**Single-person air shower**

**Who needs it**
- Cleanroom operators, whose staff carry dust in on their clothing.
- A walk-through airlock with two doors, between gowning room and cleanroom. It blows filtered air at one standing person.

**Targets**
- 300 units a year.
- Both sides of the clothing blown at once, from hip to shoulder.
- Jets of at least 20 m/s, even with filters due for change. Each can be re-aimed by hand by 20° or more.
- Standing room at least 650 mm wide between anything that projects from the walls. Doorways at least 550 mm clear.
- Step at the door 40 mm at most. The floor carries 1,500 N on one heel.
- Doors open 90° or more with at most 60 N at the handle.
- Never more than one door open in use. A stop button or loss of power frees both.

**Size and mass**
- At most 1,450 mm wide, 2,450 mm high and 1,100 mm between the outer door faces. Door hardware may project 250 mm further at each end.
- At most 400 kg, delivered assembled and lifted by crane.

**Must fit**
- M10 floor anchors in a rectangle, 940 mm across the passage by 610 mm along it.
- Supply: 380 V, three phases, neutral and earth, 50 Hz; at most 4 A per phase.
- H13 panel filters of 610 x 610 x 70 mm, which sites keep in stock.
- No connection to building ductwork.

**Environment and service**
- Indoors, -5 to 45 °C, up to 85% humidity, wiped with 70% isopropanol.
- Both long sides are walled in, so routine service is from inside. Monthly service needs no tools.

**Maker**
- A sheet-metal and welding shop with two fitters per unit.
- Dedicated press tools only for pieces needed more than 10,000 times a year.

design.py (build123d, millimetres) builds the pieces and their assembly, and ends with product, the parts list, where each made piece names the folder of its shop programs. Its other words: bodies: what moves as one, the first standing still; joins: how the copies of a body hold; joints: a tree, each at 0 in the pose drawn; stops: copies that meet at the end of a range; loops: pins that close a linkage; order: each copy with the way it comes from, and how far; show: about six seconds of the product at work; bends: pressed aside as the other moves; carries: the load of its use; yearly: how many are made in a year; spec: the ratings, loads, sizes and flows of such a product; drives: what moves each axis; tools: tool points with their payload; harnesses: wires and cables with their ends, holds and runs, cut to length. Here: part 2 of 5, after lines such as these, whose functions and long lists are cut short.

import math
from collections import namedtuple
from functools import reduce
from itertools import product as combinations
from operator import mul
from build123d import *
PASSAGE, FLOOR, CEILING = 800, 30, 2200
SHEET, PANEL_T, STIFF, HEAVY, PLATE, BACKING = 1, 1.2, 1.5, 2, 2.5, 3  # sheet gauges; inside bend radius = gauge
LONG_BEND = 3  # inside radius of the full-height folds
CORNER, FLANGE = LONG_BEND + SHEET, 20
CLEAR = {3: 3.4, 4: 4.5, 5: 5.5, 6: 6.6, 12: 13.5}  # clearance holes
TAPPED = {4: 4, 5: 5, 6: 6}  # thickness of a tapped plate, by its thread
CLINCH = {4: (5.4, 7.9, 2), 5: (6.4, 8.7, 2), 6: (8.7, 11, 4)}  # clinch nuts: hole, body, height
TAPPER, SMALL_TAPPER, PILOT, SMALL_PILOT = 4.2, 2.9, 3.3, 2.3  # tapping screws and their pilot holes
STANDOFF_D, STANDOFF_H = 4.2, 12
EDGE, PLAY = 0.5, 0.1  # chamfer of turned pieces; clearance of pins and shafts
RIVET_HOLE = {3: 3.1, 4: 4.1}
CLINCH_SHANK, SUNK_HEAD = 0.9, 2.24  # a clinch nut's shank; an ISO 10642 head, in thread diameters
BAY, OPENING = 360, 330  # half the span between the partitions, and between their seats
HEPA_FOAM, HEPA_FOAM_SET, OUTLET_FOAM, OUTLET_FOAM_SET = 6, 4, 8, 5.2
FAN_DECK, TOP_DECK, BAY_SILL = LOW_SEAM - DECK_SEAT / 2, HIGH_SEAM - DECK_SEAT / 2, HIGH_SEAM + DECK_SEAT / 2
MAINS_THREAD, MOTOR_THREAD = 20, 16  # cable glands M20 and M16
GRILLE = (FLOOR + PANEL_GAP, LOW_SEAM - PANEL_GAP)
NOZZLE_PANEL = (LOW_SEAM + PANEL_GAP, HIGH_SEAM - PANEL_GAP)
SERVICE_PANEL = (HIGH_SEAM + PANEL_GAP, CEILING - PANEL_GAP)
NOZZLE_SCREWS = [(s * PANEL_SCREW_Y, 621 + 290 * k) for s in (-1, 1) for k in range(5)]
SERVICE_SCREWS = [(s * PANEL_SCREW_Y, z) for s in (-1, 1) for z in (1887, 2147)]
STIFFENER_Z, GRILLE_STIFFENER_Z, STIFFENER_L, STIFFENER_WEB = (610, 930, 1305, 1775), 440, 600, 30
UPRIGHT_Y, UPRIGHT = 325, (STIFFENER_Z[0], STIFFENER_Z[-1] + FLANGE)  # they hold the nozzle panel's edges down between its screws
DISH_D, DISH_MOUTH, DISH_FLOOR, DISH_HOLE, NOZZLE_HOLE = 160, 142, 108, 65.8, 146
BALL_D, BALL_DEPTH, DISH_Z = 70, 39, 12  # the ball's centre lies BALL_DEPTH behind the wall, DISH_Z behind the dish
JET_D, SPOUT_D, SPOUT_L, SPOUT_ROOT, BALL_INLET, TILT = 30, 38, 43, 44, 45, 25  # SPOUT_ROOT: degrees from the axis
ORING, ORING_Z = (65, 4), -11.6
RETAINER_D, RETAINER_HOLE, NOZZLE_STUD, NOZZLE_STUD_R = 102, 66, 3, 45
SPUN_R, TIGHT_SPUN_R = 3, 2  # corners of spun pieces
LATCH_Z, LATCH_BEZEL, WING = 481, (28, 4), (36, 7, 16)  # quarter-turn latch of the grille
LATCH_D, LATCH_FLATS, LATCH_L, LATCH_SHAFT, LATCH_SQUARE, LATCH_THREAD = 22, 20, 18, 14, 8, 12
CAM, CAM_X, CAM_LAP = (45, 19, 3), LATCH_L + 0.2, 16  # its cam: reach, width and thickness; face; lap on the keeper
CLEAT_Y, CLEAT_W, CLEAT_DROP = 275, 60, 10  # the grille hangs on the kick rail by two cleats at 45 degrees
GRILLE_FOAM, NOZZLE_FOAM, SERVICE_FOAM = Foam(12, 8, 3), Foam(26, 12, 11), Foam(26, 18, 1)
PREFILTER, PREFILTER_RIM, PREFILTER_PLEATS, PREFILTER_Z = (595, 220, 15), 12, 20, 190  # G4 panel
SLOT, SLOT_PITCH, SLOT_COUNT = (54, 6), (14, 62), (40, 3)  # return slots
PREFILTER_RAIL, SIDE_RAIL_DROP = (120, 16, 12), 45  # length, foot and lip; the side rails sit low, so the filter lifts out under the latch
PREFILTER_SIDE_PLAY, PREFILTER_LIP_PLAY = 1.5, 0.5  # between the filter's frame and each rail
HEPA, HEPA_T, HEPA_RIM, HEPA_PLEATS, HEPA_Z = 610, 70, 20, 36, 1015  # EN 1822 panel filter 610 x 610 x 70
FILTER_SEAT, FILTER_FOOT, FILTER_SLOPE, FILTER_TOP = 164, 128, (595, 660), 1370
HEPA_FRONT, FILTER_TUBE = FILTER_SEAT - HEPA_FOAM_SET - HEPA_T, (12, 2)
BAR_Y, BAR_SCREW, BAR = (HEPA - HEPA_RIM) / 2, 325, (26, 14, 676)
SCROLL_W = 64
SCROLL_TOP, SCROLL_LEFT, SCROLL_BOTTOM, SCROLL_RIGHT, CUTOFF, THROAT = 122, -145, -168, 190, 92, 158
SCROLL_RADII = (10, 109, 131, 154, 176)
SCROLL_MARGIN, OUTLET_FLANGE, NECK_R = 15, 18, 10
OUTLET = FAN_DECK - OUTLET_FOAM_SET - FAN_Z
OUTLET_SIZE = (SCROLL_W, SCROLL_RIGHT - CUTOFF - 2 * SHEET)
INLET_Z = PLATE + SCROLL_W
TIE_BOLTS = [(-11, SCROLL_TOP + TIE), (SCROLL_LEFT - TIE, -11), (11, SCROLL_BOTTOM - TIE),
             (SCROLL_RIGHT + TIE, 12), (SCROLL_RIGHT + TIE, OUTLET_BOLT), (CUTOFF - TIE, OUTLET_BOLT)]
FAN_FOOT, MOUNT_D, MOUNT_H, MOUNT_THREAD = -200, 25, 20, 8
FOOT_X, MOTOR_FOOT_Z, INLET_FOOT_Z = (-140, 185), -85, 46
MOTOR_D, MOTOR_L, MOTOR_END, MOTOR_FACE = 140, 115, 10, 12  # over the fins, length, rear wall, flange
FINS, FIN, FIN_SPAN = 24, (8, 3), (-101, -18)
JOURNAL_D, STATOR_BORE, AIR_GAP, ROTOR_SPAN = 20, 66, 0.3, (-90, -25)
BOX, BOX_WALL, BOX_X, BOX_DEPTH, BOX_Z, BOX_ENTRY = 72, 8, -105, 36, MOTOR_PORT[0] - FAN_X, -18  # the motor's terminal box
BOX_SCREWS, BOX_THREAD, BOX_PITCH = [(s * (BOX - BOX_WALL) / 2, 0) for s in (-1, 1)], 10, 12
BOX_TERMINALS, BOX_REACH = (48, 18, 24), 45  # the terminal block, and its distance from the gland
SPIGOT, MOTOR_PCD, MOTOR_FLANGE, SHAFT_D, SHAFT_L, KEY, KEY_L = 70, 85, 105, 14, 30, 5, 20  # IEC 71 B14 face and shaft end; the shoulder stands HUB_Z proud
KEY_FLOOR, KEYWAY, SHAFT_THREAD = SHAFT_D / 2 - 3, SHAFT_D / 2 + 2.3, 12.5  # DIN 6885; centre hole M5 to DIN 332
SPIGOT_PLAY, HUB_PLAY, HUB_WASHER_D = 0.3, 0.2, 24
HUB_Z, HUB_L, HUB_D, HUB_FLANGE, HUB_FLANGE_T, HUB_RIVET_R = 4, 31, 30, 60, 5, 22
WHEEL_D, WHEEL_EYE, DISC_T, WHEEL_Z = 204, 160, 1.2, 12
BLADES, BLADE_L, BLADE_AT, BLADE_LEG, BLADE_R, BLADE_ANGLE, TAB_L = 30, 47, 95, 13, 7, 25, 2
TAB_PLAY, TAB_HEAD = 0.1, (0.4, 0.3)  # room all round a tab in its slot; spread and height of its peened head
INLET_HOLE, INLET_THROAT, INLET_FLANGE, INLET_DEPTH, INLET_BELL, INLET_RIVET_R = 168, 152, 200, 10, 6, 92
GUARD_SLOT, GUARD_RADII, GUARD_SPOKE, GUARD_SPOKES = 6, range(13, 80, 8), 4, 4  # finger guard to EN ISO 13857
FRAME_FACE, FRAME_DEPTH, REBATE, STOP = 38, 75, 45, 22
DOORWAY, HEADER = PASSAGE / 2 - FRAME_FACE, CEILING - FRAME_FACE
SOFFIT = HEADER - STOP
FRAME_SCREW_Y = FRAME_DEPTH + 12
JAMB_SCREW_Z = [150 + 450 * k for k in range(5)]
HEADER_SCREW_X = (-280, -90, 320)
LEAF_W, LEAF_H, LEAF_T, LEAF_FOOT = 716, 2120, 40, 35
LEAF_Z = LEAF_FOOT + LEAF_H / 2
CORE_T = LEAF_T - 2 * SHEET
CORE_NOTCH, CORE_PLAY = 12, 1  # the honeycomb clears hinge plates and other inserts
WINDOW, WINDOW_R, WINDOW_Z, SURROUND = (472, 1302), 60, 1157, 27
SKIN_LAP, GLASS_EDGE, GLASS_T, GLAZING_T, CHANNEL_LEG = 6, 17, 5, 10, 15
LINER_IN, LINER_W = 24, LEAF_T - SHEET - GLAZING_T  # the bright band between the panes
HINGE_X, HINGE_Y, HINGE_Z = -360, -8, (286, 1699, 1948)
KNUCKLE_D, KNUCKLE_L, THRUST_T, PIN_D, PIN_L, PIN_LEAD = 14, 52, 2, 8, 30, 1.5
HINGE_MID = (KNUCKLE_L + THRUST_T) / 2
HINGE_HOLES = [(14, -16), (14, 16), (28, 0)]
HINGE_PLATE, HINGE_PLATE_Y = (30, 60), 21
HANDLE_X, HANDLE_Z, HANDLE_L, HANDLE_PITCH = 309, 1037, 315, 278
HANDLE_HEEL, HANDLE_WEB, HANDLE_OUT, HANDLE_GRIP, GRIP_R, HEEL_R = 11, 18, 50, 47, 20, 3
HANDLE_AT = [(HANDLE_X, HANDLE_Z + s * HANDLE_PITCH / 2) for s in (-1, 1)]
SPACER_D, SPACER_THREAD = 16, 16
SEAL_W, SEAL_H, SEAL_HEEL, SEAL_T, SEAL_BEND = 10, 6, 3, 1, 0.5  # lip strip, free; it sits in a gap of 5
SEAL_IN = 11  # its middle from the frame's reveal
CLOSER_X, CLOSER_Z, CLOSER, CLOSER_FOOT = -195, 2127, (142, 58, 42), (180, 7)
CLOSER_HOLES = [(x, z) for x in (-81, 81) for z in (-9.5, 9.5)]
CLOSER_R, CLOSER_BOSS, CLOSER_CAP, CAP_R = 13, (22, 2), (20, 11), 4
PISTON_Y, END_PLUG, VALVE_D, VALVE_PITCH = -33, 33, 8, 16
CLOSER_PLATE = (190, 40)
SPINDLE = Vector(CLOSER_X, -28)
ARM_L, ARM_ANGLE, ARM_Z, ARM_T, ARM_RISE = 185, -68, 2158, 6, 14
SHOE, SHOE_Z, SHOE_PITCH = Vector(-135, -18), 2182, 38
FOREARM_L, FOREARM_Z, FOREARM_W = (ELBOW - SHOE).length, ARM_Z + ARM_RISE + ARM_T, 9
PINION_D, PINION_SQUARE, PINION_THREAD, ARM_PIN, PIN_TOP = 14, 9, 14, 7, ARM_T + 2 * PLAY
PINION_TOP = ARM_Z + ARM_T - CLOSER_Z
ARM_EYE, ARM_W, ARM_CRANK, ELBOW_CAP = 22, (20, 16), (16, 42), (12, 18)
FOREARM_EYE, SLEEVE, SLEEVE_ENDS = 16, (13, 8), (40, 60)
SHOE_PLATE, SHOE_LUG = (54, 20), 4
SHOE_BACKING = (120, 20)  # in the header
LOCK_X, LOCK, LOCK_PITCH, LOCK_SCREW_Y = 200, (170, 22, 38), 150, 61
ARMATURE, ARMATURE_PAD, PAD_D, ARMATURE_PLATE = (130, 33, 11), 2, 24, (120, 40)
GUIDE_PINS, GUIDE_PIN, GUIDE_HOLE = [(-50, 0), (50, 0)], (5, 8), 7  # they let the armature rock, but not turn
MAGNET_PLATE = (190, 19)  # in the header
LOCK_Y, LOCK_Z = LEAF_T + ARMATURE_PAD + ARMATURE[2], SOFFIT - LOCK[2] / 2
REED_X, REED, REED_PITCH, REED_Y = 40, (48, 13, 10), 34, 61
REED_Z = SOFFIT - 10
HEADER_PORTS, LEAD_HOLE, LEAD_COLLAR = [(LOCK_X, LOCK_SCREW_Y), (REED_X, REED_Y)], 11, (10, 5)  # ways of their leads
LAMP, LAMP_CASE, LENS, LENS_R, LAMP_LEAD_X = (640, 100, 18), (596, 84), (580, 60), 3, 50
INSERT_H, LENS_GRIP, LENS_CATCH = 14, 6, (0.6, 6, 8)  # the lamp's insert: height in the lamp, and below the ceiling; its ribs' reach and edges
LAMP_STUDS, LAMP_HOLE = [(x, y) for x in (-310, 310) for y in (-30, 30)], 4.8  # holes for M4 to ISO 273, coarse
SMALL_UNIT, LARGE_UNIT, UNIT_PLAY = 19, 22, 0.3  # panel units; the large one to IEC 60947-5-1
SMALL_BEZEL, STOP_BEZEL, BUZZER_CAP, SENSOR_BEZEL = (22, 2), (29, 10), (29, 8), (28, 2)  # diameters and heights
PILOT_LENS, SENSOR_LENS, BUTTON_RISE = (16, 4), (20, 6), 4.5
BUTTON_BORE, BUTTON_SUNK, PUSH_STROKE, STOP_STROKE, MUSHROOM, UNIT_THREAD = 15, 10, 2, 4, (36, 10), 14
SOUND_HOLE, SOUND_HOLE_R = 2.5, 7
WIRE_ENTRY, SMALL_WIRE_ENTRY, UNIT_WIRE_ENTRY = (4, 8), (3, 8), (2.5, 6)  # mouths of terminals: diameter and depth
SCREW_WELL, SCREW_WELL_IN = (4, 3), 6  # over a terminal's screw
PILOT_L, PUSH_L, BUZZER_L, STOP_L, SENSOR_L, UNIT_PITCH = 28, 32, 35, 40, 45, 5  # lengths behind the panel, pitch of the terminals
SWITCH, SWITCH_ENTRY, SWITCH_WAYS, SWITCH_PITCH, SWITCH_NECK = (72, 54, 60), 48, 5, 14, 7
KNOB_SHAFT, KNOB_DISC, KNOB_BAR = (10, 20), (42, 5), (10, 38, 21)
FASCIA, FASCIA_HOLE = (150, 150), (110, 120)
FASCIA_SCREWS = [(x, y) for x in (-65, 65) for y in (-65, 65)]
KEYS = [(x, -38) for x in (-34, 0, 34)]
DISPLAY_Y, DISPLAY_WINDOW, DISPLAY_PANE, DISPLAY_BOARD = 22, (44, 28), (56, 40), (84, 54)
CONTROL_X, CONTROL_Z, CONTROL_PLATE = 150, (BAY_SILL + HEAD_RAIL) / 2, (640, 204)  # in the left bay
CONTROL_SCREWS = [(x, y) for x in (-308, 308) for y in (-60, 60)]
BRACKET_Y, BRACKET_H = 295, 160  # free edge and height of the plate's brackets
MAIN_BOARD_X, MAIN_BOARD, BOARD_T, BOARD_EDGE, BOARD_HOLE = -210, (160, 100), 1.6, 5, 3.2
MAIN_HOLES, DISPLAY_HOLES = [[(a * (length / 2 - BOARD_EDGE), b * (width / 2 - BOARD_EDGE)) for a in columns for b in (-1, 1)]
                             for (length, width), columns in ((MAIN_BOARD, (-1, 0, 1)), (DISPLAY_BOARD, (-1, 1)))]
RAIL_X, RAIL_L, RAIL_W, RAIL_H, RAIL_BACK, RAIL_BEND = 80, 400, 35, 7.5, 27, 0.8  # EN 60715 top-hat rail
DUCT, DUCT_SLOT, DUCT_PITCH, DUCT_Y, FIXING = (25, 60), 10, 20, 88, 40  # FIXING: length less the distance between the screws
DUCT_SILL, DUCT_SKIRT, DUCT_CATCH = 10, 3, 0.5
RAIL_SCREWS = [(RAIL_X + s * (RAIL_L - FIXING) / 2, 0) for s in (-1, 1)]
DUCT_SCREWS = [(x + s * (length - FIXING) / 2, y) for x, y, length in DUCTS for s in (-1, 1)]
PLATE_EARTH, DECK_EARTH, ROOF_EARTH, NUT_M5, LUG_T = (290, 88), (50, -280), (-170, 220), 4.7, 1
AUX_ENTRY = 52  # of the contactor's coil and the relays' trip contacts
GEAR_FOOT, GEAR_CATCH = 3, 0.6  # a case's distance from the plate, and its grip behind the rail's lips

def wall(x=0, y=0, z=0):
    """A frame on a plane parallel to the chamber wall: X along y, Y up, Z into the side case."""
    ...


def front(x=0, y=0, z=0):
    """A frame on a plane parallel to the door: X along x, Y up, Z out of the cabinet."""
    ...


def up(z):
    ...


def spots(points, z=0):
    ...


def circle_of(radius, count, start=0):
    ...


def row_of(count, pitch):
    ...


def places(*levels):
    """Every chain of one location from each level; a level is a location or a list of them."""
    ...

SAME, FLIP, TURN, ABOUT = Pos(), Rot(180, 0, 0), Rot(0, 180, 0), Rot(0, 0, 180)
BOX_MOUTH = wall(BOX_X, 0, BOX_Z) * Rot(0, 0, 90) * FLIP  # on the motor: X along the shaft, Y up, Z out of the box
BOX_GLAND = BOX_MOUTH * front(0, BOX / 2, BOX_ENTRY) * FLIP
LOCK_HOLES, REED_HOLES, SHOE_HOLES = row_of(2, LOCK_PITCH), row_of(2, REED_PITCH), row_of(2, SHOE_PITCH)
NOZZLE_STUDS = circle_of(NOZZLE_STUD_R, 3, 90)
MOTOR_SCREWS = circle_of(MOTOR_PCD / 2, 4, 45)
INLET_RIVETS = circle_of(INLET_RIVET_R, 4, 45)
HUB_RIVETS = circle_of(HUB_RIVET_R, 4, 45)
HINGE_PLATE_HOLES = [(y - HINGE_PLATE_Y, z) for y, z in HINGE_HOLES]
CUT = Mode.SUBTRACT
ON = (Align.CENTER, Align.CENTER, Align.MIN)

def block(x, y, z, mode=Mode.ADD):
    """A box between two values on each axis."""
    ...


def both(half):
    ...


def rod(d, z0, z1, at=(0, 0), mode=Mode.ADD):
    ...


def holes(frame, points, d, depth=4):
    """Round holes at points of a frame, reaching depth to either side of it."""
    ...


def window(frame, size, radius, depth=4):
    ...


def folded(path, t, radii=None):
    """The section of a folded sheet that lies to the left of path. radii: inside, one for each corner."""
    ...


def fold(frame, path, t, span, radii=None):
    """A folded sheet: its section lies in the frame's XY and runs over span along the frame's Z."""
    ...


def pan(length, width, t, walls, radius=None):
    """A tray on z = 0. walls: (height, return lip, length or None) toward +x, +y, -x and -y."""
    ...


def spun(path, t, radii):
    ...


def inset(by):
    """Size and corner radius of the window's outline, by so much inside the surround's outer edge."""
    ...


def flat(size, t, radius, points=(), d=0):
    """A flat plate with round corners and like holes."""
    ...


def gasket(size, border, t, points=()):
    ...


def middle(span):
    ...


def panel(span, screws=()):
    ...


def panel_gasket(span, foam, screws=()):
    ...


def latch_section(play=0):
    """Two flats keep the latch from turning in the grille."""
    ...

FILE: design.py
def make_return_grille():
    with BuildPart() as sheet:
        add(panel(GRILLE))
        with BuildSketch():
            with Locations((0, PREFILTER_Z - middle(GRILLE))), GridLocations(*SLOT_PITCH, *SLOT_COUNT):
                SlotOverall(*SLOT, rotation=90)
            with Locations((0, LATCH_Z - middle(GRILLE))):
                add(latch_section(UNIT_PLAY))
        extrude(amount=PANEL_T, mode=CUT)
    return sheet.part


def make_nozzle_gasket():
    return panel_gasket(NOZZLE_PANEL, NOZZLE_FOAM, NOZZLE_SCREWS)


def make_service_gasket():
    return panel_gasket(SERVICE_PANEL, SERVICE_FOAM, SERVICE_SCREWS)


def make_grille_gasket():
    return panel_gasket(GRILLE, GRILLE_FOAM)


def stiffener(length):
    with BuildPart() as sheet:
        fold(front(), [(0, FLANGE), (0, 0), (STIFFENER_WEB, 0)], STIFF, both(length / 2))
    return sheet.part


def make_panel_stiffener():
    return stiffener(STIFFENER_L)


def make_upright_stiffener():
    return stiffener(UPRIGHT[1] - UPRIGHT[0])


def make_prefilter_rail():
    """A Z strip: its foot is spot welded to the grille, its lip laps the prefilter's frame."""
    (length, foot, lip), depth = PREFILTER_RAIL, PREFILTER[2] + PREFILTER_LIP_PLAY
    with BuildPart() as sheet:
        fold(front(), [(-lip, depth), (0, depth), (0, 0), (foot, 0)], SHEET, both(length / 2))
    return sheet.part


def make_fixing_bar():
    width, leg, length = BAR
    with BuildPart() as sheet:
        fold(front(), [(-width / 2, leg), (-width / 2, 0), (width / 2, 0), (width / 2, leg)], HEAVY, both(length / 2))
        holes(SAME, [(0, y) for y in both(BAR_SCREW)], CLEAR[6])
    return sheet.part


def make_filter_spacer():
    """The fixing bar comes tight on it when the gasket is squeezed by a third."""
    outside, tube_wall = FILTER_TUBE
    return make_ring(outside - 2 * tube_wall, outside, FILTER_SEAT - HEPA_FRONT)


def make_filter_gasket():
    return gasket((HEPA, HEPA), (HEPA_RIM - 2,) * 2, HEPA_FOAM)


def make_filter_frame(width, height, depth, rim):
    with BuildPart() as frame:
        Box(width, height, depth, align=ON)
        Box(width - 2 * rim, height - 2 * rim, depth, align=ON, mode=CUT)
    return frame.part


def make_filter_pack(width, height, depth, rim, pleats):
    """Pleated media"""
    span = width - 2 * rim
    ridge = [(span * (k / (2 * pleats) - 0.5), 0.1 * depth + 0.55 * depth * (k % 2)) for k in range(2 * pleats + 1)]
    with BuildPart() as pack:
        with BuildSketch(Plane.XZ):
            Polygon(*ridge, *[(x, z + 0.25 * depth) for x, z in reversed(ridge)], align=None)
        extrude(amount=height / 2 - rim, both=True)
    return pack.part


def make_nozzle_dish():
    with BuildPart() as dish:
        spun([(DISH_HOLE / 2, DISH_Z), (DISH_FLOOR / 2, DISH_Z), (DISH_MOUTH / 2, BALL_DEPTH), (DISH_D / 2, BALL_DEPTH)],
             SHEET, [SPUN_R] * 2)
        holes(Pos(0, 0, DISH_Z), NOZZLE_STUDS, NOZZLE_STUD)
    return dish.part


def make_nozzle_ball():
    r = BALL_D / 2
    root, tip = Vector(0, r).rotate(Axis.Z, -SPOUT_ROOT), Vector(SPOUT_D / 2, SPOUT_L)
    lean = (root.X - tip.X) / (tip.Y - root.Y)
    mouth = Vector(BALL_INLET / 2, -math.sqrt(r**2 - (BALL_INLET / 2) ** 2))
    with BuildPart() as ball:
        with BuildSketch(Plane.XZ) as section:
            for less, mode in ((0, Mode.ADD), (SHEET, CUT)):
                side = tip.X - less * math.hypot(1, lean)
                with BuildSketch(mode=mode) as outline:
                    Circle(r - less)
                    Polygon((0, 0), (side + lean * SPOUT_L, 0), (side + lean * less, SPOUT_L - less), (0, SPOUT_L - less), align=None)
                    fillet(outline.vertices().sort_by_distance(tip)[0], SPUN_R - less)
                    fillet(outline.vertices().sort_by_distance(root)[0], TIGHT_SPUN_R + less)
            Polygon((-r, -r), (JET_D / 2, -r), (JET_D / 2, SPOUT_L), (-r, SPOUT_L), align=None, mode=CUT)
            Polygon((0, 0), (0, 2 * mouth.Y), mouth * 2, align=None, mode=CUT)
        revolve(section.sketch, Axis.Z)
    return ball.part


def make_nozzle_retainer():
    bore, cord = ORING
    floor, side = ORING_Z - cord / 2 - SHEET, bore / 2 + cord + SHEET
    with BuildPart() as cup:
        spun([(RETAINER_HOLE / 2, floor), (side, floor), (side, DISH_Z - SHEET), (RETAINER_D / 2, DISH_Z - SHEET)],
             SHEET, [TIGHT_SPUN_R] * 2)
        holes(Pos(0, 0, DISH_Z), NOZZLE_STUDS, CLEAR[NOZZLE_STUD])
    return cup.part


def make_grille_cleat():
    """Its slope lies on the kick rail's edge, so the grille's weight draws it onto its gasket."""
    with BuildPart() as sheet:
        fold(front(), [(0, FLANGE), (0, 0), (CLEAT_DROP, -CLEAT_DROP)], STIFF, both(CLEAT_W / 2))
    return sheet.part


def make_latch_keeper():
    drop = FAN_DECK - LATCH_Z - CAM[0] + CAM_LAP
    with BuildPart() as sheet:
        fold(front(), [(FLANGE, 0), (0, 0), (0, -drop)], HEAVY, both(FLANGE))
        fillet(sheet.edges().filter_by(Axis.X).group_by(Axis.Z)[0], CORNER)
    return sheet.part


def make_latch_housing():
    bezel, rise = LATCH_BEZEL
    with BuildPart() as housing:
        rod(bezel, 0, rise)
        chamfer(housing.edges().sort_by(Axis.Z)[-1], rise / 2)
        extrude(latch_section(), -LATCH_L)
        rod(LATCH_SHAFT + PLAY, -LATCH_L, rise, mode=CUT)
    return housing.part


def make_latch_knob():
    (length, width, height), rise, end = WING, LATCH_BEZEL[1], -CAM_X - CAM[2]
    with BuildPart() as knob:
        with BuildSketch(Plane.XY.offset(rise)):
            SlotOverall(length, width, rotation=90)
        extrude(amount=height)
        fillet(knob.edges().group_by(Axis.Z)[-1], width / 4)
        rod(LATCH_D, rise, 2 * rise)
        rod(LATCH_SHAFT, -CAM_X, rise)
        block(both(LATCH_SQUARE / 2), both(LATCH_SQUARE / 2), (end + PLAY, -CAM_X))
        rod(6, end, end + LATCH_THREAD, mode=CUT)
    return knob.part


def make_latch_cam():
    """Its bevelled edges ride up behind the keeper."""
    reach, width, t = CAM
    with BuildPart() as cam:
        block(both(width / 2), (-width / 2, reach), (0, t))
        face = cam.faces().sort_by(Axis.Z)[-1]
        chamfer(face.edges().filter_by(Axis.Y), t, t / 2, reference=face)
        block(both(LATCH_SQUARE / 2), both(LATCH_SQUARE / 2), (0, t), CUT)
    return cam.part


# ================================================================ blower
def make_scroll_wrapper():
    top = OUTLET - SHEET
    path = [(CUTOFF - OUTLET_FLANGE, top), (CUTOFF, top), (CUTOFF, THROAT - CUTOFF), (THROAT - SCROLL_TOP, SCROLL_TOP),
            (SCROLL_LEFT, SCROLL_TOP), (SCROLL_LEFT, SCROLL_BOTTOM), (SCROLL_RIGHT, SCROLL_BOTTOM), (SCROLL_RIGHT, top),
            (SCROLL_RIGHT + OUTLET_FLANGE, top)]
    with BuildPart() as sheet:
        fold(SAME, path, SHEET, (0, SCROLL_W), (SHEET, *SCROLL_RADII, SHEET))
    return sheet.part


def scroll_side(path, t):
    """A side of the scroll, with its foot and its outlet flange."""
    left, right = SCROLL_LEFT - SCROLL_MARGIN, SCROLL_RIGHT + OUTLET_FLANGE
    neck, shoulder = CUTOFF - OUTLET_FLANGE, SCROLL_TOP + SCROLL_MARGIN
    with BuildPart() as sheet:
        fold(Rot(0, -90, 0), path, t, (-right, -left))
        with BuildSketch() as outline:
            Polygon((left, FAN_FOOT), (right, FAN_FOOT), (right, OUTLET), (neck, OUTLET), (neck, shoulder), (left, shoulder), align=None)
            fillet(outline.vertices().sort_by_distance((left, shoulder))[0], SCROLL_RADII[2] + SCROLL_MARGIN)
            fillet(outline.vertices().sort_by_distance((neck, shoulder))[0], NECK_R)
        extrude(amount=MOTOR_L, both=True, mode=Mode.INTERSECT)
        holes(SAME, TIE_BOLTS, CLEAR[5])
    return sheet.part


def make_motor_plate():
    with BuildPart() as sheet:
        add(scroll_side([(MOTOR_FOOT_Z - SCROLL_MARGIN, FAN_FOOT), (PLATE, FAN_FOOT), (PLATE, OUTLET), (PLATE - OUTLET_FLANGE, OUTLET)], PLATE))
        holes(SAME, [(0, 0)], SPIGOT + SPIGOT_PLAY)  # IEC 71 B14 face
        holes(SAME, MOTOR_SCREWS, CLEAR[6])
        holes(front(0, FAN_FOOT), [(x, MOTOR_FOOT_Z) for x in FOOT_X], CLEAR[6])
    return sheet.part


def make_inlet_plate():
    foot, top = INLET_FOOT_Z - INLET_Z, OUTLET - STIFF
    with BuildPart() as sheet:
        add(scroll_side([(foot - SCROLL_MARGIN, FAN_FOOT), (STIFF, FAN_FOOT), (STIFF, top), (OUTLET_FLANGE, top)], STIFF))
        holes(SAME, [(0, 0)], INLET_HOLE)
        holes(SAME, INLET_RIVETS, RIVET_HOLE[3])
        holes(front(0, FAN_FOOT), [(x, foot) for x in FOOT_X], CLEAR[6])
    return sheet.part


def inlet_dish():
    """The bell mouth as it is spun, before its floor is cut out."""
    side = INLET_THROAT / 2 + 1.5 * SHEET
    with BuildPart() as dish:
        spun([(INLET_THROAT / 4, -INLET_DEPTH), (side, -INLET_DEPTH), (side, 0), (INLET_FLANGE / 2, 0)], SHEET, (TIGHT_SPUN_R, INLET_BELL))
    return dish.part


def make_inlet_ring():
    with BuildPart() as bell:
        add(inlet_dish())
        rod(INLET_THROAT, -INLET_DEPTH, 0, mode=CUT)
        holes(SAME, INLET_RIVETS, RIVET_HOLE[3])
    return bell.part


def make_inlet_guard():
    """Keeps fingers from the wheel while the grille is off."""
    with BuildPart() as sheet:
        with BuildSketch():
            Circle(INLET_FLANGE / 2)
            for radius in GUARD_RADII:
                start = math.degrees(math.asin((GUARD_SPOKE + GUARD_SLOT) / (2 * radius)))
                for k in range(GUARD_SPOKES):
                    with BuildLine(mode=Mode.PRIVATE):
                        arc = CenterArc((0, 0), radius, start + 360 * (k + 0.5) / GUARD_SPOKES, 360 / GUARD_SPOKES - 2 * start)
                    SlotArc(arc, GUARD_SLOT, mode=CUT)
        extrude(amount=SHEET)
        holes(SAME, INLET_RIVETS, RIVET_HOLE[3])
    return sheet.part


def make_outlet_gasket():
    return gasket([side + 2 * OUTLET_FLANGE for side in OUTLET_SIZE], (OUTLET_FLANGE,) * 2, OUTLET_FOAM)


BLADE_PLACES = [Rot(0, 0, 360 * k / BLADES) * Pos(BLADE_AT, 0) * Rot(0, 0, -BLADE_ANGLE) for k in range(BLADES)]
TAB_LEG = BLADE_R + 2 * SHEET


def blade_section(leg, more=0):
    """A blade's or a tab's section, grown by more all round."""
    return folded([(-leg - more, -more), (more, -more), (more, leg + more)], SHEET + 2 * more, (BLADE_R - more,))


def stamped_blade():
    """Curved forward, with a straight tab at each end that passes through the disc or the ring."""
    with BuildPart() as blade:
        extrude(blade_section(BLADE_LEG), BLADE_L)
        extrude(up(-TAB_L) * blade_section(TAB_LEG), BLADE_L + 2 * TAB_L)
    return blade.part


def make_wheel_blade():
    """Once peened, each tab fills its slot and has a head."""
    spread, head = TAB_HEAD
    with BuildPart() as blade:
        extrude(blade_section(BLADE_LEG), BLADE_L)
        for z in (-DISC_T, BLADE_L):
            extrude(up(z) * blade_section(TAB_LEG, TAB_PLAY), DISC_T)
        for z in (-DISC_T - head, BLADE_L + DISC_T):
            extrude(up(z) * blade_section(TAB_LEG, spread), head)
    return blade.part


def slotted_disc(bore):
    slot = blade_section(TAB_LEG, TAB_PLAY)
    with BuildPart() as disc:
        with BuildSketch():
            Circle(WHEEL_D / 2)
            Circle(bore / 2, mode=CUT)
            with Locations(*BLADE_PLACES):
                add(slot, mode=CUT)
        extrude(amount=DISC_T)
    return disc.part


def make_wheel_disc():
    with BuildPart() as disc:
        add(slotted_disc(HUB_D + HUB_PLAY))
        holes(SAME, HUB_RIVETS, RIVET_HOLE[4])
    return disc.part


def make_wheel_ring():
    return slotted_disc(WHEEL_EYE)


def make_wheel_hub():
    with BuildPart() as hub:
        rod(HUB_FLANGE, WHEEL_Z - HUB_Z - HUB_FLANGE_T, WHEEL_Z - HUB_Z)
        rod(HUB_D, 0, HUB_L)
        rod(SHAFT_D, 0, HUB_L, mode=CUT)  # 14 H7
        ends = hub.edges().filter_by(GeomType.CIRCLE).group_by(Axis.Z)
        chamfer(ends[0] + ends[-1], EDGE)
        block((0, KEYWAY), both(KEY / 2), (0, HUB_L), CUT)  # keyway to DIN 6885
        holes(SAME, HUB_RIVETS, RIVET_HOLE[4], HUB_L)
    return hub.part


def make_hub_washer():
    return make_ring(CLEAR[5], HUB_WASHER_D, PLATE)


KEY_SEAT = wall(KEY_FLOOR, 0, HUB_Z + SHAFT_L / 2)


def make_key():
    with BuildPart() as key:
        with BuildSketch():
            SlotOverall(KEY_L, KEY, rotation=90)
        extrude(amount=KEY)
    return key.part


def make_motor():
    """A short flange motor that the return air cools; the terminal box faces the cable shaft."""
    core = MOTOR_D - 2 * FIN[0]
    with BuildPart() as case:
        rod(core, -MOTOR_L, -MOTOR_FACE)
        fillet(case.edges().sort_by(Axis.Z)[0], MOTOR_END)
        with BuildSketch(Plane.XY.offset(FIN_SPAN[0])), PolarLocations(core / 2, FINS):
            Rectangle(2 * FIN[0], FIN[1])
        extrude(amount=FIN_SPAN[1] - FIN_SPAN[0])
        rod(MOTOR_FLANGE, -MOTOR_FACE, 0)
        rod(SPIGOT, 0, PLATE)
        with Locations(BOX_MOUTH * FLIP):
            Box(BOX, BOX, MOTOR_END - core / 2 - BOX_X, align=ON)
            Box(BOX - 2 * BOX_WALL, BOX - 2 * BOX_WALL, BOX_DEPTH, align=ON, mode=CUT)
        with Locations(BOX_MOUTH * Pos(0, (BOX - BOX_TERMINALS[1]) / 2 - BOX_REACH, -BOX_DEPTH)):
            Box(*BOX_TERMINALS, align=ON)  # U, V, W and earth
        holes(BOX_GLAND * up(-BOX_REACH), row_of(4, BOX_PITCH), *SMALL_WIRE_ENTRY)
        holes(BOX_GLAND, [(0, 0)], MOTOR_THREAD, BOX_WALL)
        holes(BOX_MOUTH, BOX_SCREWS, 4, BOX_THREAD)
        rod(JOURNAL_D + PLAY, MOTOR_END - MOTOR_L, PLATE, mode=CUT)
        rod(STATOR_BORE, *ROTOR_SPAN, mode=CUT)
        holes(SAME, MOTOR_SCREWS, 6, MOTOR_FACE)
    return case.part


def make_terminal_lid():
    return flat((BOX, BOX), BACKING, 2, BOX_SCREWS, CLEAR[4])


def make_motor_shaft():
    end = HUB_Z + SHAFT_L
    with BuildPart() as rotor:
        rod(SHAFT_D, HUB_Z, end)
        chamfer(rotor.edges().sort_by(Axis.Z)[-1], EDGE)
        rod(JOURNAL_D, MOTOR_END + 1 - MOTOR_L, HUB_Z)
        rod(STATOR_BORE - 2 * AIR_GAP, ROTOR_SPAN[0] + PLAY, ROTOR_SPAN[1] - PLAY)
        rod(5, end - SHAFT_THREAD, end, mode=CUT)
        add(KEY_SEAT * make_key(), mode=CUT)
    return rotor.part


def make_rubber_mount():
    with BuildPart() as mount:
        rod(MOUNT_D, 0, MOUNT_H)
        holes([SAME, up(MOUNT_H)], [(0, 0)], 6, MOUNT_THREAD)
    return mount.part


# ================================================================ door frame
# Face, reveal, stop and screw flange; x runs from the wall into the doorway.
FRAME_SECTION = [(0, 0), (FRAME_FACE, 0), (FRAME_FACE, REBATE), (FRAME_FACE + STOP, REBATE), (FRAME_FACE + STOP, FRAME_DEPTH),
                 (STIFF, FRAME_DEPTH), (STIFF, FRAME_DEPTH + FLANGE)]


def frame_member(span):
    fold(SAME, FRAME_SECTION, STIFF, span, [LONG_BEND] * 5)


def jamb():
    with BuildPart() as sheet:
        frame_member((0, CEILING))
        holes(wall(), [(FRAME_SCREW_Y, z) for z in JAMB_SCREW_Z], CLEAR[5])
    return sheet.part


def make_hinge_jamb():
    with BuildPart() as sheet:
        add(jamb())
        holes([wall(FRAME_FACE, 0, z - HINGE_MID) for z in HINGE_Z], HINGE_HOLES, CLEAR[5])
    return sheet.part


def make_lock_jamb():
    with BuildPart() as sheet:
        add(jamb().mirror(Plane.YZ))
    return sheet.part


HEADER_AT = Pos(0, 0, CEILING) * Rot(0, 90, 0)


def make_header():
    doorway = HEADER_AT.inverse()
    soffit = doorway * Pos(0, 0, SOFFIT)
    with BuildPart() as sheet:
        frame_member(both(DOORWAY))
        for side in (-1, 1):  # coped round the jambs' stops
            block((0, FRAME_FACE + STOP), (REBATE - LONG_BEND, FRAME_DEPTH + FLANGE), (side * (DOORWAY - STOP), side * DOORWAY), CUT)
        holes(doorway * front(SHOE.X, 0, SHOE_Z), SHOE_HOLES, CLEAR[5])
        holes(doorway * up(CEILING), [(x, FRAME_SCREW_Y) for x in HEADER_SCREW_X], CLEAR[5])
        holes(soffit * Pos(LOCK_X, LOCK_SCREW_Y), LOCK_HOLES, CLEAR[4])
        holes(soffit * Pos(REED_X, REED_Y), REED_HOLES, SMALL_PILOT)
        holes(soffit, HEADER_PORTS, LEAD_HOLE)
    return sheet.part


def make_sill():
    with BuildPart() as sheet:
        fold(wall(), [(FRAME_DEPTH, 0), (FRAME_DEPTH, FLOOR), (0, FLOOR), (0, 0)], STIFF, both(DOORWAY))
        for side in (-1, 1):
            block((side * (DOORWAY - STOP), side * DOORWAY), (REBATE - LONG_BEND, FRAME_DEPTH), (0, FLOOR), CUT)
    return sheet.part


def make_hinge_plate():  # tapped M5
    return flat(HINGE_PLATE, TAPPED[5], 2, HINGE_PLATE_HOLES, 5)


def make_shoe_plate():  # tapped M5
    """Spreads the pull of the closer's arm along the header when the arm stops the leaf."""
    return flat(SHOE_BACKING, TAPPED[5], 2, SHOE_HOLES, 5)


def make_magnet_plate():  # tapped M4
    with BuildPart() as plate:
        add(flat(MAGNET_PLATE, TAPPED[4], 2, LOCK_HOLES, 4))
        holes(SAME, [(0, 0)], LEAD_HOLE, TAPPED[4])
    return plate.part


def seal(length):
    """A self-adhesive foot and a lip, which bends so lightly that the closer brings the leaf home."""
    half = SEAL_W / 2
    with BuildPart() as strip:
        fold(SAME, [(half, SEAL_H), (-half, SEAL_HEEL), (-half, 0), (half, 0)], SEAL_T, both(length / 2), [SEAL_BEND] * 2)
    return strip.part


SEAL_X, SEAL_Z = DOORWAY - SEAL_IN, HEADER - SEAL_IN
JAMB_SEAL_L = SEAL_Z + SEAL_W / 2 - FLOOR


def make_jamb_seal():
    return seal(JAMB_SEAL_L)


def make_head_seal():
    return seal(2 * SEAL_X - SEAL_W)


# ================================================================ door leaf
OUTER_SKIN_AT, INNER_SKIN_AT = front(0, 0, LEAF_Z) * FLIP, front(0, LEAF_T, LEAF_Z)
HINGE_EDGES = [wall(-LEAF_W / 2, 0, z + HINGE_MID) for z in HINGE_Z]


def leaf_skin(place, y, less, depth):
    doorway = place.inverse()
    with BuildPart() as sheet:
        pan(LEAF_W - 2 * less, LEAF_H - 2 * less, SHEET, [(depth, 0, None)] * 4, LONG_BEND)
        for x in both(LEAF_W / 2 - less - SHEET / 2):  # the long edges run on and close the corners
            block((x - SHEET / 2, x + SHEET / 2), both(LEAF_H / 2 - less - SHEET), (CORNER + SHEET, depth))
        window(doorway * front(0, y, WINDOW_Z), *inset(SKIN_LAP))
        holes(doorway * front(0, y), HANDLE_AT, CLEAR[6])
        holes(places(doorway, HINGE_EDGES), HINGE_HOLES, CLEAR[5])
    return sheet.part


def make_outer_door_pan():
    with BuildPart() as sheet:
        add(leaf_skin(OUTER_SKIN_AT, 0, 0, LEAF_T - 2 * SHEET))
        holes(OUTER_SKIN_AT.inverse() * front(CLOSER_X, 0, CLOSER_Z), CLOSER_HOLES, CLEAR[5])
    return sheet.part


def make_inner_door_pan():
    face = INNER_SKIN_AT.inverse() * front(0, LEAF_T)
    with BuildPart() as sheet:
        add(leaf_skin(INNER_SKIN_AT, LEAF_T, SHEET, LEAF_T - CORNER - SHEET))
        holes(face, [(LOCK_X, LOCK_Z)], CLEAR[6])
        holes(face * Pos(LOCK_X, LOCK_Z), GUIDE_PINS, GUIDE_HOLE)
        holes(face * Pos(REED_X, REED_Z), REED_HOLES, SMALL_PILOT)
    return sheet.part


def window_channel(length):
    """Closes the core round the window, and keeps the skins apart."""
    with BuildPart() as sheet:
        fold(front(), [(CHANNEL_LEG, CORE_T), (0, CORE_T), (0, 0), (CHANNEL_LEG, 0)], SHEET, both(length / 2))
    return sheet.part


def make_window_stile():
    return window_channel(WINDOW[1] + 2 * CHANNEL_LEG)


def make_window_rail():
    return window_channel(WINDOW[0])


def make_window_liner():
    """The upper or lower half of the band that lines the room between the panes."""
    (width, height), radius = inset(LINER_IN)
    path = [(width / 2, 0), (width / 2, height / 2), (-width / 2, height / 2), (-width / 2, 0)]
    with BuildPart() as band:
        fold(SAME, path, SHEET, both(LINER_W / 2), [radius - SHEET] * 2)
    return band.part


def make_door_core():
    top = LEAF_FOOT + LEAF_H
    inserts = (CLOSER_X, CLOSER_Z, CLOSER_PLATE), (LOCK_X, LOCK_Z, ARMATURE_PLATE), (REED_X, REED_Z, REED[:2])
    with BuildPart() as core:
        with BuildSketch():
            with Locations((0, LEAF_Z)):
                Rectangle(LEAF_W - 3 * CORNER, LEAF_H - 3 * CORNER)
            cutouts = [((0, WINDOW_Z), [side + 2 * CHANNEL_LEG for side in WINDOW]),
                       *[((x, top), (width, 2 * (top - z) + height)) for x, z, (width, height) in inserts],
                       *[(at, (SPACER_D, SPACER_D)) for at in HANDLE_AT],
                       *[((-LEAF_W / 2, z + HINGE_MID), (2 * CORE_NOTCH, HINGE_PLATE[1])) for z in HINGE_Z]]
            for at, (width, height) in cutouts:
                with Locations(at):
                    Rectangle(width + 2 * CORE_PLAY, height + 2 * CORE_PLAY, mode=CUT)
        extrude(amount=CORE_T)
    return core.part


def make_closer_plate():  # tapped M5
    return flat(CLOSER_PLATE, TAPPED[5], 2, CLOSER_HOLES, 5)


def make_armature_plate():  # tapped M6
    with BuildPart() as plate:
        add(flat(ARMATURE_PLATE, TAPPED[6], 2, [(0, 0)], 6))
        holes(SAME, GUIDE_PINS, GUIDE_HOLE, TAPPED[6])
    return plate.part


def make_handle_spacer():  # tapped M6
    with BuildPart() as spacer:
        add(make_ring(5, SPACER_D, CORE_T))
        holes([SAME, up(CORE_T)], [(0, 0)], 6, SPACER_THREAD)
        chamfer(spacer.edges().filter_by(GeomType.CIRCLE).filter_by(lambda rim: round(rim.arc_center.Z) in (0, CORE_T)), EDGE)
    return spacer.part


def make_pane():
    size, radius = inset(GLASS_EDGE)
    with BuildPart() as glass:
        with BuildSketch():
            RectangleRounded(*size, radius)
        extrude(amount=GLASS_T / 2, both=True)
    return glass.part


def make_glazing_gasket():
    """An H strip joined to a ring: the outer groove takes the skin, the inner one the pane."""
    size, radius = inset(SKIN_LAP)
    with BuildPart() as ring:
        with BuildSketch():
            RectangleRounded(*WINDOW, WINDOW_R)
        extrude(amount=GLAZING_T / 2, both=True)
        fillet(ring.edges().filter_by(Plane.XY), 4)
        window(SAME, *inset(SURROUND), GLAZING_T)
        fillet(ring.edges(Select.LAST).filter_by(Plane.XY), 2)
        add(make_pane(), mode=CUT)
        with BuildSketch():
            Rectangle(LEAF_W, LEAF_H)
            RectangleRounded(*size, radius, mode=CUT)
        extrude(amount=SHEET / 2, both=True, mode=CUT)
    return ring.part


def make_handle():
    """A folded pull: heel on the leaf, web, and a grip that turns back toward the hinges."""
    tip = HANDLE_WEB - HANDLE_GRIP
    with BuildPart() as sheet:
        fold(front(), [(-HANDLE_HEEL, 0), (HANDLE_WEB, 0), (HANDLE_WEB, HANDLE_OUT), (tip, HANDLE_OUT)], PLATE, both(HANDLE_L / 2))
        corners = sheet.edges().filter_by(Axis.Z).group_by(Axis.X)
        fillet(corners[0], GRIP_R)
        fillet(corners[1], HEEL_R)
        holes(SAME, [(0, y) for y in both(HANDLE_PITCH / 2)], CLEAR[6])
    return sheet.part


def make_door_sweep():
    return seal(LEAF_W - 2 * CORNER)


def hinge_half(side):
    """Knuckle and flag of a lift-off hinge: side -1 is the lower one on the jamb, 1 the upper one on the leaf."""
    z = (side * THRUST_T / 2, side * (THRUST_T / 2 + KNUCKLE_L))
    back = side * (DOORWAY - LEAF_W / 2) / 2
    face = wall(back - side * BACKING, -HINGE_Y, side * HINGE_MID) * (FLIP if side > 0 else SAME)
    with BuildPart() as half:
        rod(KNUCKLE_D, *z)
        chamfer(half.edges().filter_by(GeomType.CIRCLE), EDGE)
        block((back, back - side * BACKING), (0, CORE_T - HINGE_Y), z)
        with Locations(*places(face, spots(HINGE_HOLES))):
            CounterSinkHole(CLEAR[5] / 2, 5 * SUNK_HEAD / 2, BACKING + 1, 90)
    return half.part


def make_hinge_pin():
    with BuildPart() as half:
        add(hinge_half(-1))
        rod(KNUCKLE_D + 1, *both(THRUST_T / 2))
        rod(PIN_D - PLAY, 0, PIN_L)
        chamfer(half.edges().sort_by(Axis.Z)[-1], PIN_LEAD)
    return half.part


def make_hinge_socket():
    with BuildPart() as half:
        add(hinge_half(1))
        rod(PIN_D, 0, PIN_L + 2 * PIN_LEAD, mode=CUT)
    return half.part


# ================================================================ closer, lock, door switch
def make_closer():
    (length, depth, height), (boss, proud) = CLOSER, CLOSER_BOSS
    with BuildPart() as case:
        block(both(length / 2), (-depth, 0), both(height / 2))
        fillet(case.edges().filter_by(Axis.X).group_by(Axis.Y)[0], CLOSER_R)
        block(both(CLOSER_FOOT[0] / 2), (-CLOSER_FOOT[1], 0), both(height / 2))
        holes(front(), CLOSER_HOLES, CLEAR[5], CLOSER_FOOT[1])
        holes([wall(x, PISTON_Y) for x in both(length / 2)], [(0, 0)], END_PLUG, 1)
        with Locations(*[wall(-length / 2, PISTON_Y, z) for z in both(VALVE_PITCH / 2)]):
            Cylinder(VALVE_D / 2, 2 * proud)  # the two speed valves
        rod(boss, *both(height / 2 + proud), (0, SPINDLE.Y))
        rod(PINION_D + PLAY, *both(height), (0, SPINDLE.Y), CUT)
    return case.part


def make_closer_pinion():
    low, seat = -CLOSER[2] / 2 - CLOSER_BOSS[1], PINION_TOP - ARM_T
    with BuildPart() as pinion:
        rod(CLOSER_CAP[0], low - CLOSER_CAP[1], low)  # cap on the free end
        fillet(pinion.edges().sort_by(Axis.Z)[0], CAP_R)
        rod(PINION_D, low, seat)
        block(both(PINION_SQUARE / 2), both(PINION_SQUARE / 2), (seat, PINION_TOP))
        rod(6, PINION_TOP - PINION_THREAD, PINION_TOP, mode=CUT)
    return pinion.part

def make_closer_arm():
    top, (root, tip) = ARM_RISE + ARM_T, ARM_W
    with BuildPart() as arm:
        fold(front(), [(-ARM_EYE, 0), (ARM_CRANK[0], 0), (ARM_CRANK[1], ARM_RISE), (ARM_L + ARM_EYE, ARM_RISE)], ARM_T, both(ARM_EYE))
        with BuildSketch():
            with Locations((0, 0), (ARM_L, 0)):
                Circle(ARM_EYE / 2)
            Polygon((0, -root / 2), (ARM_L, -tip / 2), (ARM_L, tip / 2), (0, root / 2), align=None)
            Rectangle(PINION_SQUARE, PINION_SQUARE, mode=CUT)
        extrude(amount=top, mode=Mode.INTERSECT)
        with Locations((ARM_L, 0, top)):
            rod(ARM_PIN - PLAY, 0, PIN_TOP)
            rod(ELBOW_CAP[0], PIN_TOP, PIN_TOP + ELBOW_CAP[1])  # cap nut of the elbow
        fillet(arm.edges().sort_by(Axis.Z)[-1], CAP_R)
    return arm.part


def make_closer_forearm():
    """A flat eye at the shoe, a sleeve for setting the length, and an eye at the elbow."""
    with BuildPart() as link:
        block((0, FOREARM_L), both(FOREARM_W / 2), (0, ARM_T))
        block((SLEEVE_ENDS[0], FOREARM_L - SLEEVE_ENDS[1]), both(SLEEVE[0] / 2), (0, SLEEVE[1]))
        for x in (0, FOREARM_L):
            rod(FOREARM_EYE, 0, ARM_T, (x, 0))
            rod(ARM_PIN, 0, ARM_T, (x, 0), CUT)
    return link.part


def make_closer_shoe():
    with BuildPart() as shoe:
        add(front(0, -SHOE.Y, SHOE_Z - FOREARM_Z) * flat(SHOE_PLATE, BACKING, CORNER, SHOE_HOLES, CLEAR[5]))
        block(both(ARM_EYE / 2), (0, -SHOE.Y), (-SHOE_LUG, 0))
        rod(ARM_EYE, -SHOE_LUG, 0)
        rod(ARM_PIN - PLAY, 0, PIN_TOP)
        rod(4, -SHOE_LUG, PIN_TOP, mode=CUT)
    return shoe.part


def make_lock_magnet():
    with BuildPart() as magnet:
        block(both(LOCK[0] / 2), (0, LOCK[1]), (-LOCK[2], 0))
        chamfer(magnet.edges().filter_by(Axis.X).group_by(Axis.Z)[0], 1.5)
        holes(SAME, [(x, LOCK_SCREW_Y - LOCK_Y) for x in both(LOCK_PITCH / 2)], CLEAR[4], LOCK[2])
        rod(LEAD_COLLAR[0], 0, LEAD_COLLAR[1], (0, LOCK_SCREW_Y - LOCK_Y))
    return magnet.part


def make_armature():
    with BuildPart() as plate:
        add(flat(ARMATURE[:2], ARMATURE[2], 2))
        with Locations((0, 0, ARMATURE[2])):
            CounterSinkHole(CLEAR[6] / 2, 6 * SUNK_HEAD / 2, counter_sink_angle=90)
        for at in GUIDE_PINS:
            rod(GUIDE_PIN[0], -GUIDE_PIN[1], 0, at)
    return plate.part


def make_armature_pad():
    return make_ring(CLEAR[6], PAD_D, ARMATURE_PAD)


def make_reed_case():  # the door switch and its magnet have like cases
    return flat(REED[:2], REED[2], 2, REED_HOLES, CLEAR[3])


def make_reed_switch():
    with BuildPart() as switch:
        add(make_reed_case())
        rod(LEAD_COLLAR[0], -LEAD_COLLAR[1], 0)
    return switch.part


# ================================================================ electrics
def make_mounting_plate():
    with BuildPart() as sheet:
        add(flat(CONTROL_PLATE, STIFF, 4, CONTROL_SCREWS, CLEAR[5]))
        holes(SAME, RAIL_SCREWS + DUCT_SCREWS, PILOT)
        holes(Pos(MAIN_BOARD_X, 0), MAIN_HOLES, STANDOFF_D)
        holes(SAME, [PLATE_EARTH], 5)
    return sheet.part


def make_plate_bracket():
    with BuildPart() as sheet:
        fold(SAME, [(0, -BRACKET_Y), (0, SHEET - BAY), (FLANGE, SHEET - BAY)], STIFF, both(BRACKET_H / 2))
        holes(wall(), [(y, z) for y, z in CONTROL_SCREWS if y < 0], CLINCH[5][0])
    return sheet.part


def make_fascia():
    with BuildPart() as sheet:
        add(flat(FASCIA, SHEET, 6, FASCIA_SCREWS, CLEAR[4]))
        holes(SAME, KEYS, SMALL_UNIT + UNIT_PLAY)
        window(Pos(0, DISPLAY_Y), DISPLAY_WINDOW, 2)
        holes(Pos(0, DISPLAY_Y), DISPLAY_HOLES, STANDOFF_D)
    return sheet.part


def make_display_window():
    return flat(DISPLAY_PANE, HEAVY, 2)


def make_controller_board():
    return flat(MAIN_BOARD, BOARD_T, 2, MAIN_HOLES, BOARD_HOLE)


def make_display_board():
    return flat(DISPLAY_BOARD, BOARD_T, 2, DISPLAY_HOLES, BOARD_HOLE)


def make_rail():
    lip, web = RAIL_H - SHEET, RAIL_BACK / 2
    with BuildPart() as rail:
        fold(wall(), [(-RAIL_W / 2, lip), (-web, lip), (-web, 0), (web, 0), (web, lip), (RAIL_W / 2, lip)],
             SHEET, both(RAIL_L / 2), [RAIL_BEND] * 4)
        holes(SAME, row_of(2, RAIL_L - FIXING), CLEAR[4])
    return rail.part


def duct_catch(length, mode):
    """The two ribs of a duct's cover, or the grooves that they snap into."""
    width, height = DUCT
    for side in (-1, 1):
        block(both(length / 2), (side * (width / 2 - DUCT_CATCH), side * width / 2), (height - DUCT_SKIRT, height - DUCT_SKIRT / 2), mode)


def make_duct(length):
    width, height = DUCT
    with BuildPart() as duct:
        Box(length, width, height, align=ON)
        block(both(length / 2), both(width / 2 - STIFF), (STIFF, height), CUT)
        with Locations((0, 0, DUCT_SILL)), GridLocations(DUCT_PITCH, 0, length // DUCT_PITCH - 1, 1):
            Box(DUCT_SLOT, width, height, align=ON, mode=CUT)
        duct_catch(length, CUT)
        holes(SAME, row_of(2, length - FIXING), CLEAR[4])
    return duct.part


def make_duct_cover(length):
    width, height = DUCT
    with BuildPart() as cover:
        block(both(length / 2), both(width / 2 + SHEET), (height - DUCT_SKIRT, height + SHEET))
        block(both(length / 2), both(width / 2), (0, height), CUT)
        duct_catch(length, Mode.ADD)
    return cover.part


def make_rail_unit(gear, auxiliary=False):
    """Switchgear that snaps on the rail: a case with a nose, and a screw terminal for each pole above and below."""
    across, ways = both(gear.width / 2), row_of(gear.poles, gear.pitch)
    with BuildPart() as unit:
        block(across, both(gear.height / 2), (GEAR_FOOT, gear.shoulder))
        block(across, both(gear.height / 4), (gear.shoulder, gear.depth))
        block(across, both(RAIL_W / 2), (RAIL_H - SHEET, RAIL_H), CUT)
        block(across, both(RAIL_W / 2 - GEAR_CATCH), (0, RAIL_H), CUT)
        if ways:
            holes([Pos(0, y, gear.shoulder) for y in both(gear.height / 2 - SCREW_WELL_IN)], ways, *SCREW_WELL)
            holes([front(0, y, gear.entry) for y in both(gear.height / 2)], ways, *WIRE_ENTRY)
        if auxiliary:
            holes(front(0, -gear.height / 2, AUX_ENTRY), row_of(2, gear.pitch), *SMALL_WIRE_ENTRY)
        if gear.knob:
            block(both(gear.knob[0] / 2), both(gear.knob[1] / 2), (gear.depth, gear.depth + gear.knob[2]))
    return unit.part


LAMP_LEAD = front(LAMP_LEAD_X, -LAMP_CASE[1] / 2, LAMP[2] / 2)


def lamp_catch(mode):
    """The two ribs of the lamp's insert, or the grooves that they snap into."""
    reach, *edges = LENS_CATCH
    block(both(LENS[0] / 4), both(LENS[1] / 2 + reach), edges, mode)


def make_lamp():
    with BuildPart() as lamp:
        add(flat(LAMP[:2], HEAVY, 5, LAMP_STUDS, LAMP_HOLE))
        Box(*LAMP_CASE, LAMP[2], align=ON)
        with Locations(LAMP_LEAD):
            Cylinder(LEAD_COLLAR[0] / 2, LEAD_COLLAR[1], align=ON)
        window(SAME, [side + UNIT_PLAY for side in LENS], LENS_R, INSERT_H)
        lamp_catch(CUT)
    return lamp.part


def make_lamp_insert():
    """LEDs and lens in one; it plugs in from below, and stands proud of the ceiling so that fingers can pull it out."""
    with BuildPart() as insert:
        with BuildSketch(Plane.XY.offset(-SHEET - LENS_GRIP)):
            RectangleRounded(*LENS, LENS_R)
        extrude(amount=SHEET + LENS_GRIP + INSERT_H)
        lamp_catch(Mode.ADD)
    return insert.part


def make_panel_unit(thread, bezel, length, ways=2, button=False):
    """A bezel on the panel's face, z = 0, and a threaded barrel with terminals behind it."""
    across, rise = bezel
    with BuildPart() as unit:
        rod(across, 0, rise)
        chamfer(unit.edges().sort_by(Axis.Z)[-1], 2 * EDGE)
        rod(thread, -length, 0)
        if ways:
            holes(up(-length), row_of(ways, UNIT_PITCH), *UNIT_WIRE_ENTRY)
        if button:
            rod(BUTTON_BORE, -BUTTON_SUNK, rise, mode=CUT)
    return unit.part


def make_domed_unit(thread, bezel, length, lens, ways):
    across, rise = lens
    with BuildPart() as unit:
        add(make_panel_unit(thread, bezel, length, ways))
        rod(across, bezel[1], bezel[1] + rise)
        fillet(unit.edges().sort_by(Axis.Z)[-1], rise - EDGE)
    return unit.part


def make_buzzer():
    """It sounds into the chamber through the holes in its cap."""
    with BuildPart() as unit:
        add(make_panel_unit(LARGE_UNIT, BUZZER_CAP, BUZZER_L))
        holes(up(BUZZER_CAP[1]), [(0, 0), *circle_of(SOUND_HOLE_R, 6)], SOUND_HOLE)
    return unit.part


def make_button_cap():
    with BuildPart() as cap:
        rod(BUTTON_BORE - PLAY, PUSH_STROKE - BUTTON_SUNK, BUTTON_RISE)
        fillet(cap.edges().sort_by(Axis.Z)[-1], 1)
    return cap.part


def make_stop_mushroom():
    (across, height), neck = MUSHROOM, STOP_BEZEL[1] + STOP_STROKE
    with BuildPart() as cap:
        rod(across, neck, neck + height)
        fillet(cap.edges().sort_by(Axis.Z)[-1], 0.7 * height)
        rod(BUTTON_BORE - PLAY, STOP_STROKE - BUTTON_SUNK, neck)
    return cap.part


def make_main_switch():
    """Its contact block lies behind the skin, and its threaded neck reaches through to a ring nut."""
    (width, height, depth), ways = SWITCH, row_of(SWITCH_WAYS, SWITCH_PITCH)
    with BuildPart() as switch:
        block(both(width / 2), both(height / 2), (-depth, -SHEET))
        rod(LARGE_UNIT, -SHEET, SWITCH_NECK)
        rod(KNOB_SHAFT[0] + PLAY, -KNOB_SHAFT[1], SWITCH_NECK, mode=CUT)
        holes([front(0, y, -SWITCH_ENTRY) for y in both(height / 2)], ways, *WIRE_ENTRY)
        holes([Pos(0, y, -depth) for y in both(height / 2 - SCREW_WELL_IN)], ways, *SCREW_WELL)
    return switch.part


def make_switch_knob():
    width, length, height = KNOB_BAR
    with BuildPart() as knob:
        with BuildSketch(Plane.XY.offset(SWITCH_NECK)):
            RectangleRounded(width, length, CAP_R)
        extrude(amount=height)
        rod(KNOB_DISC[0], SWITCH_NECK, SWITCH_NECK + KNOB_DISC[1])
        rod(KNOB_SHAFT[0], -KNOB_SHAFT[1], SWITCH_NECK)
    return knob.part
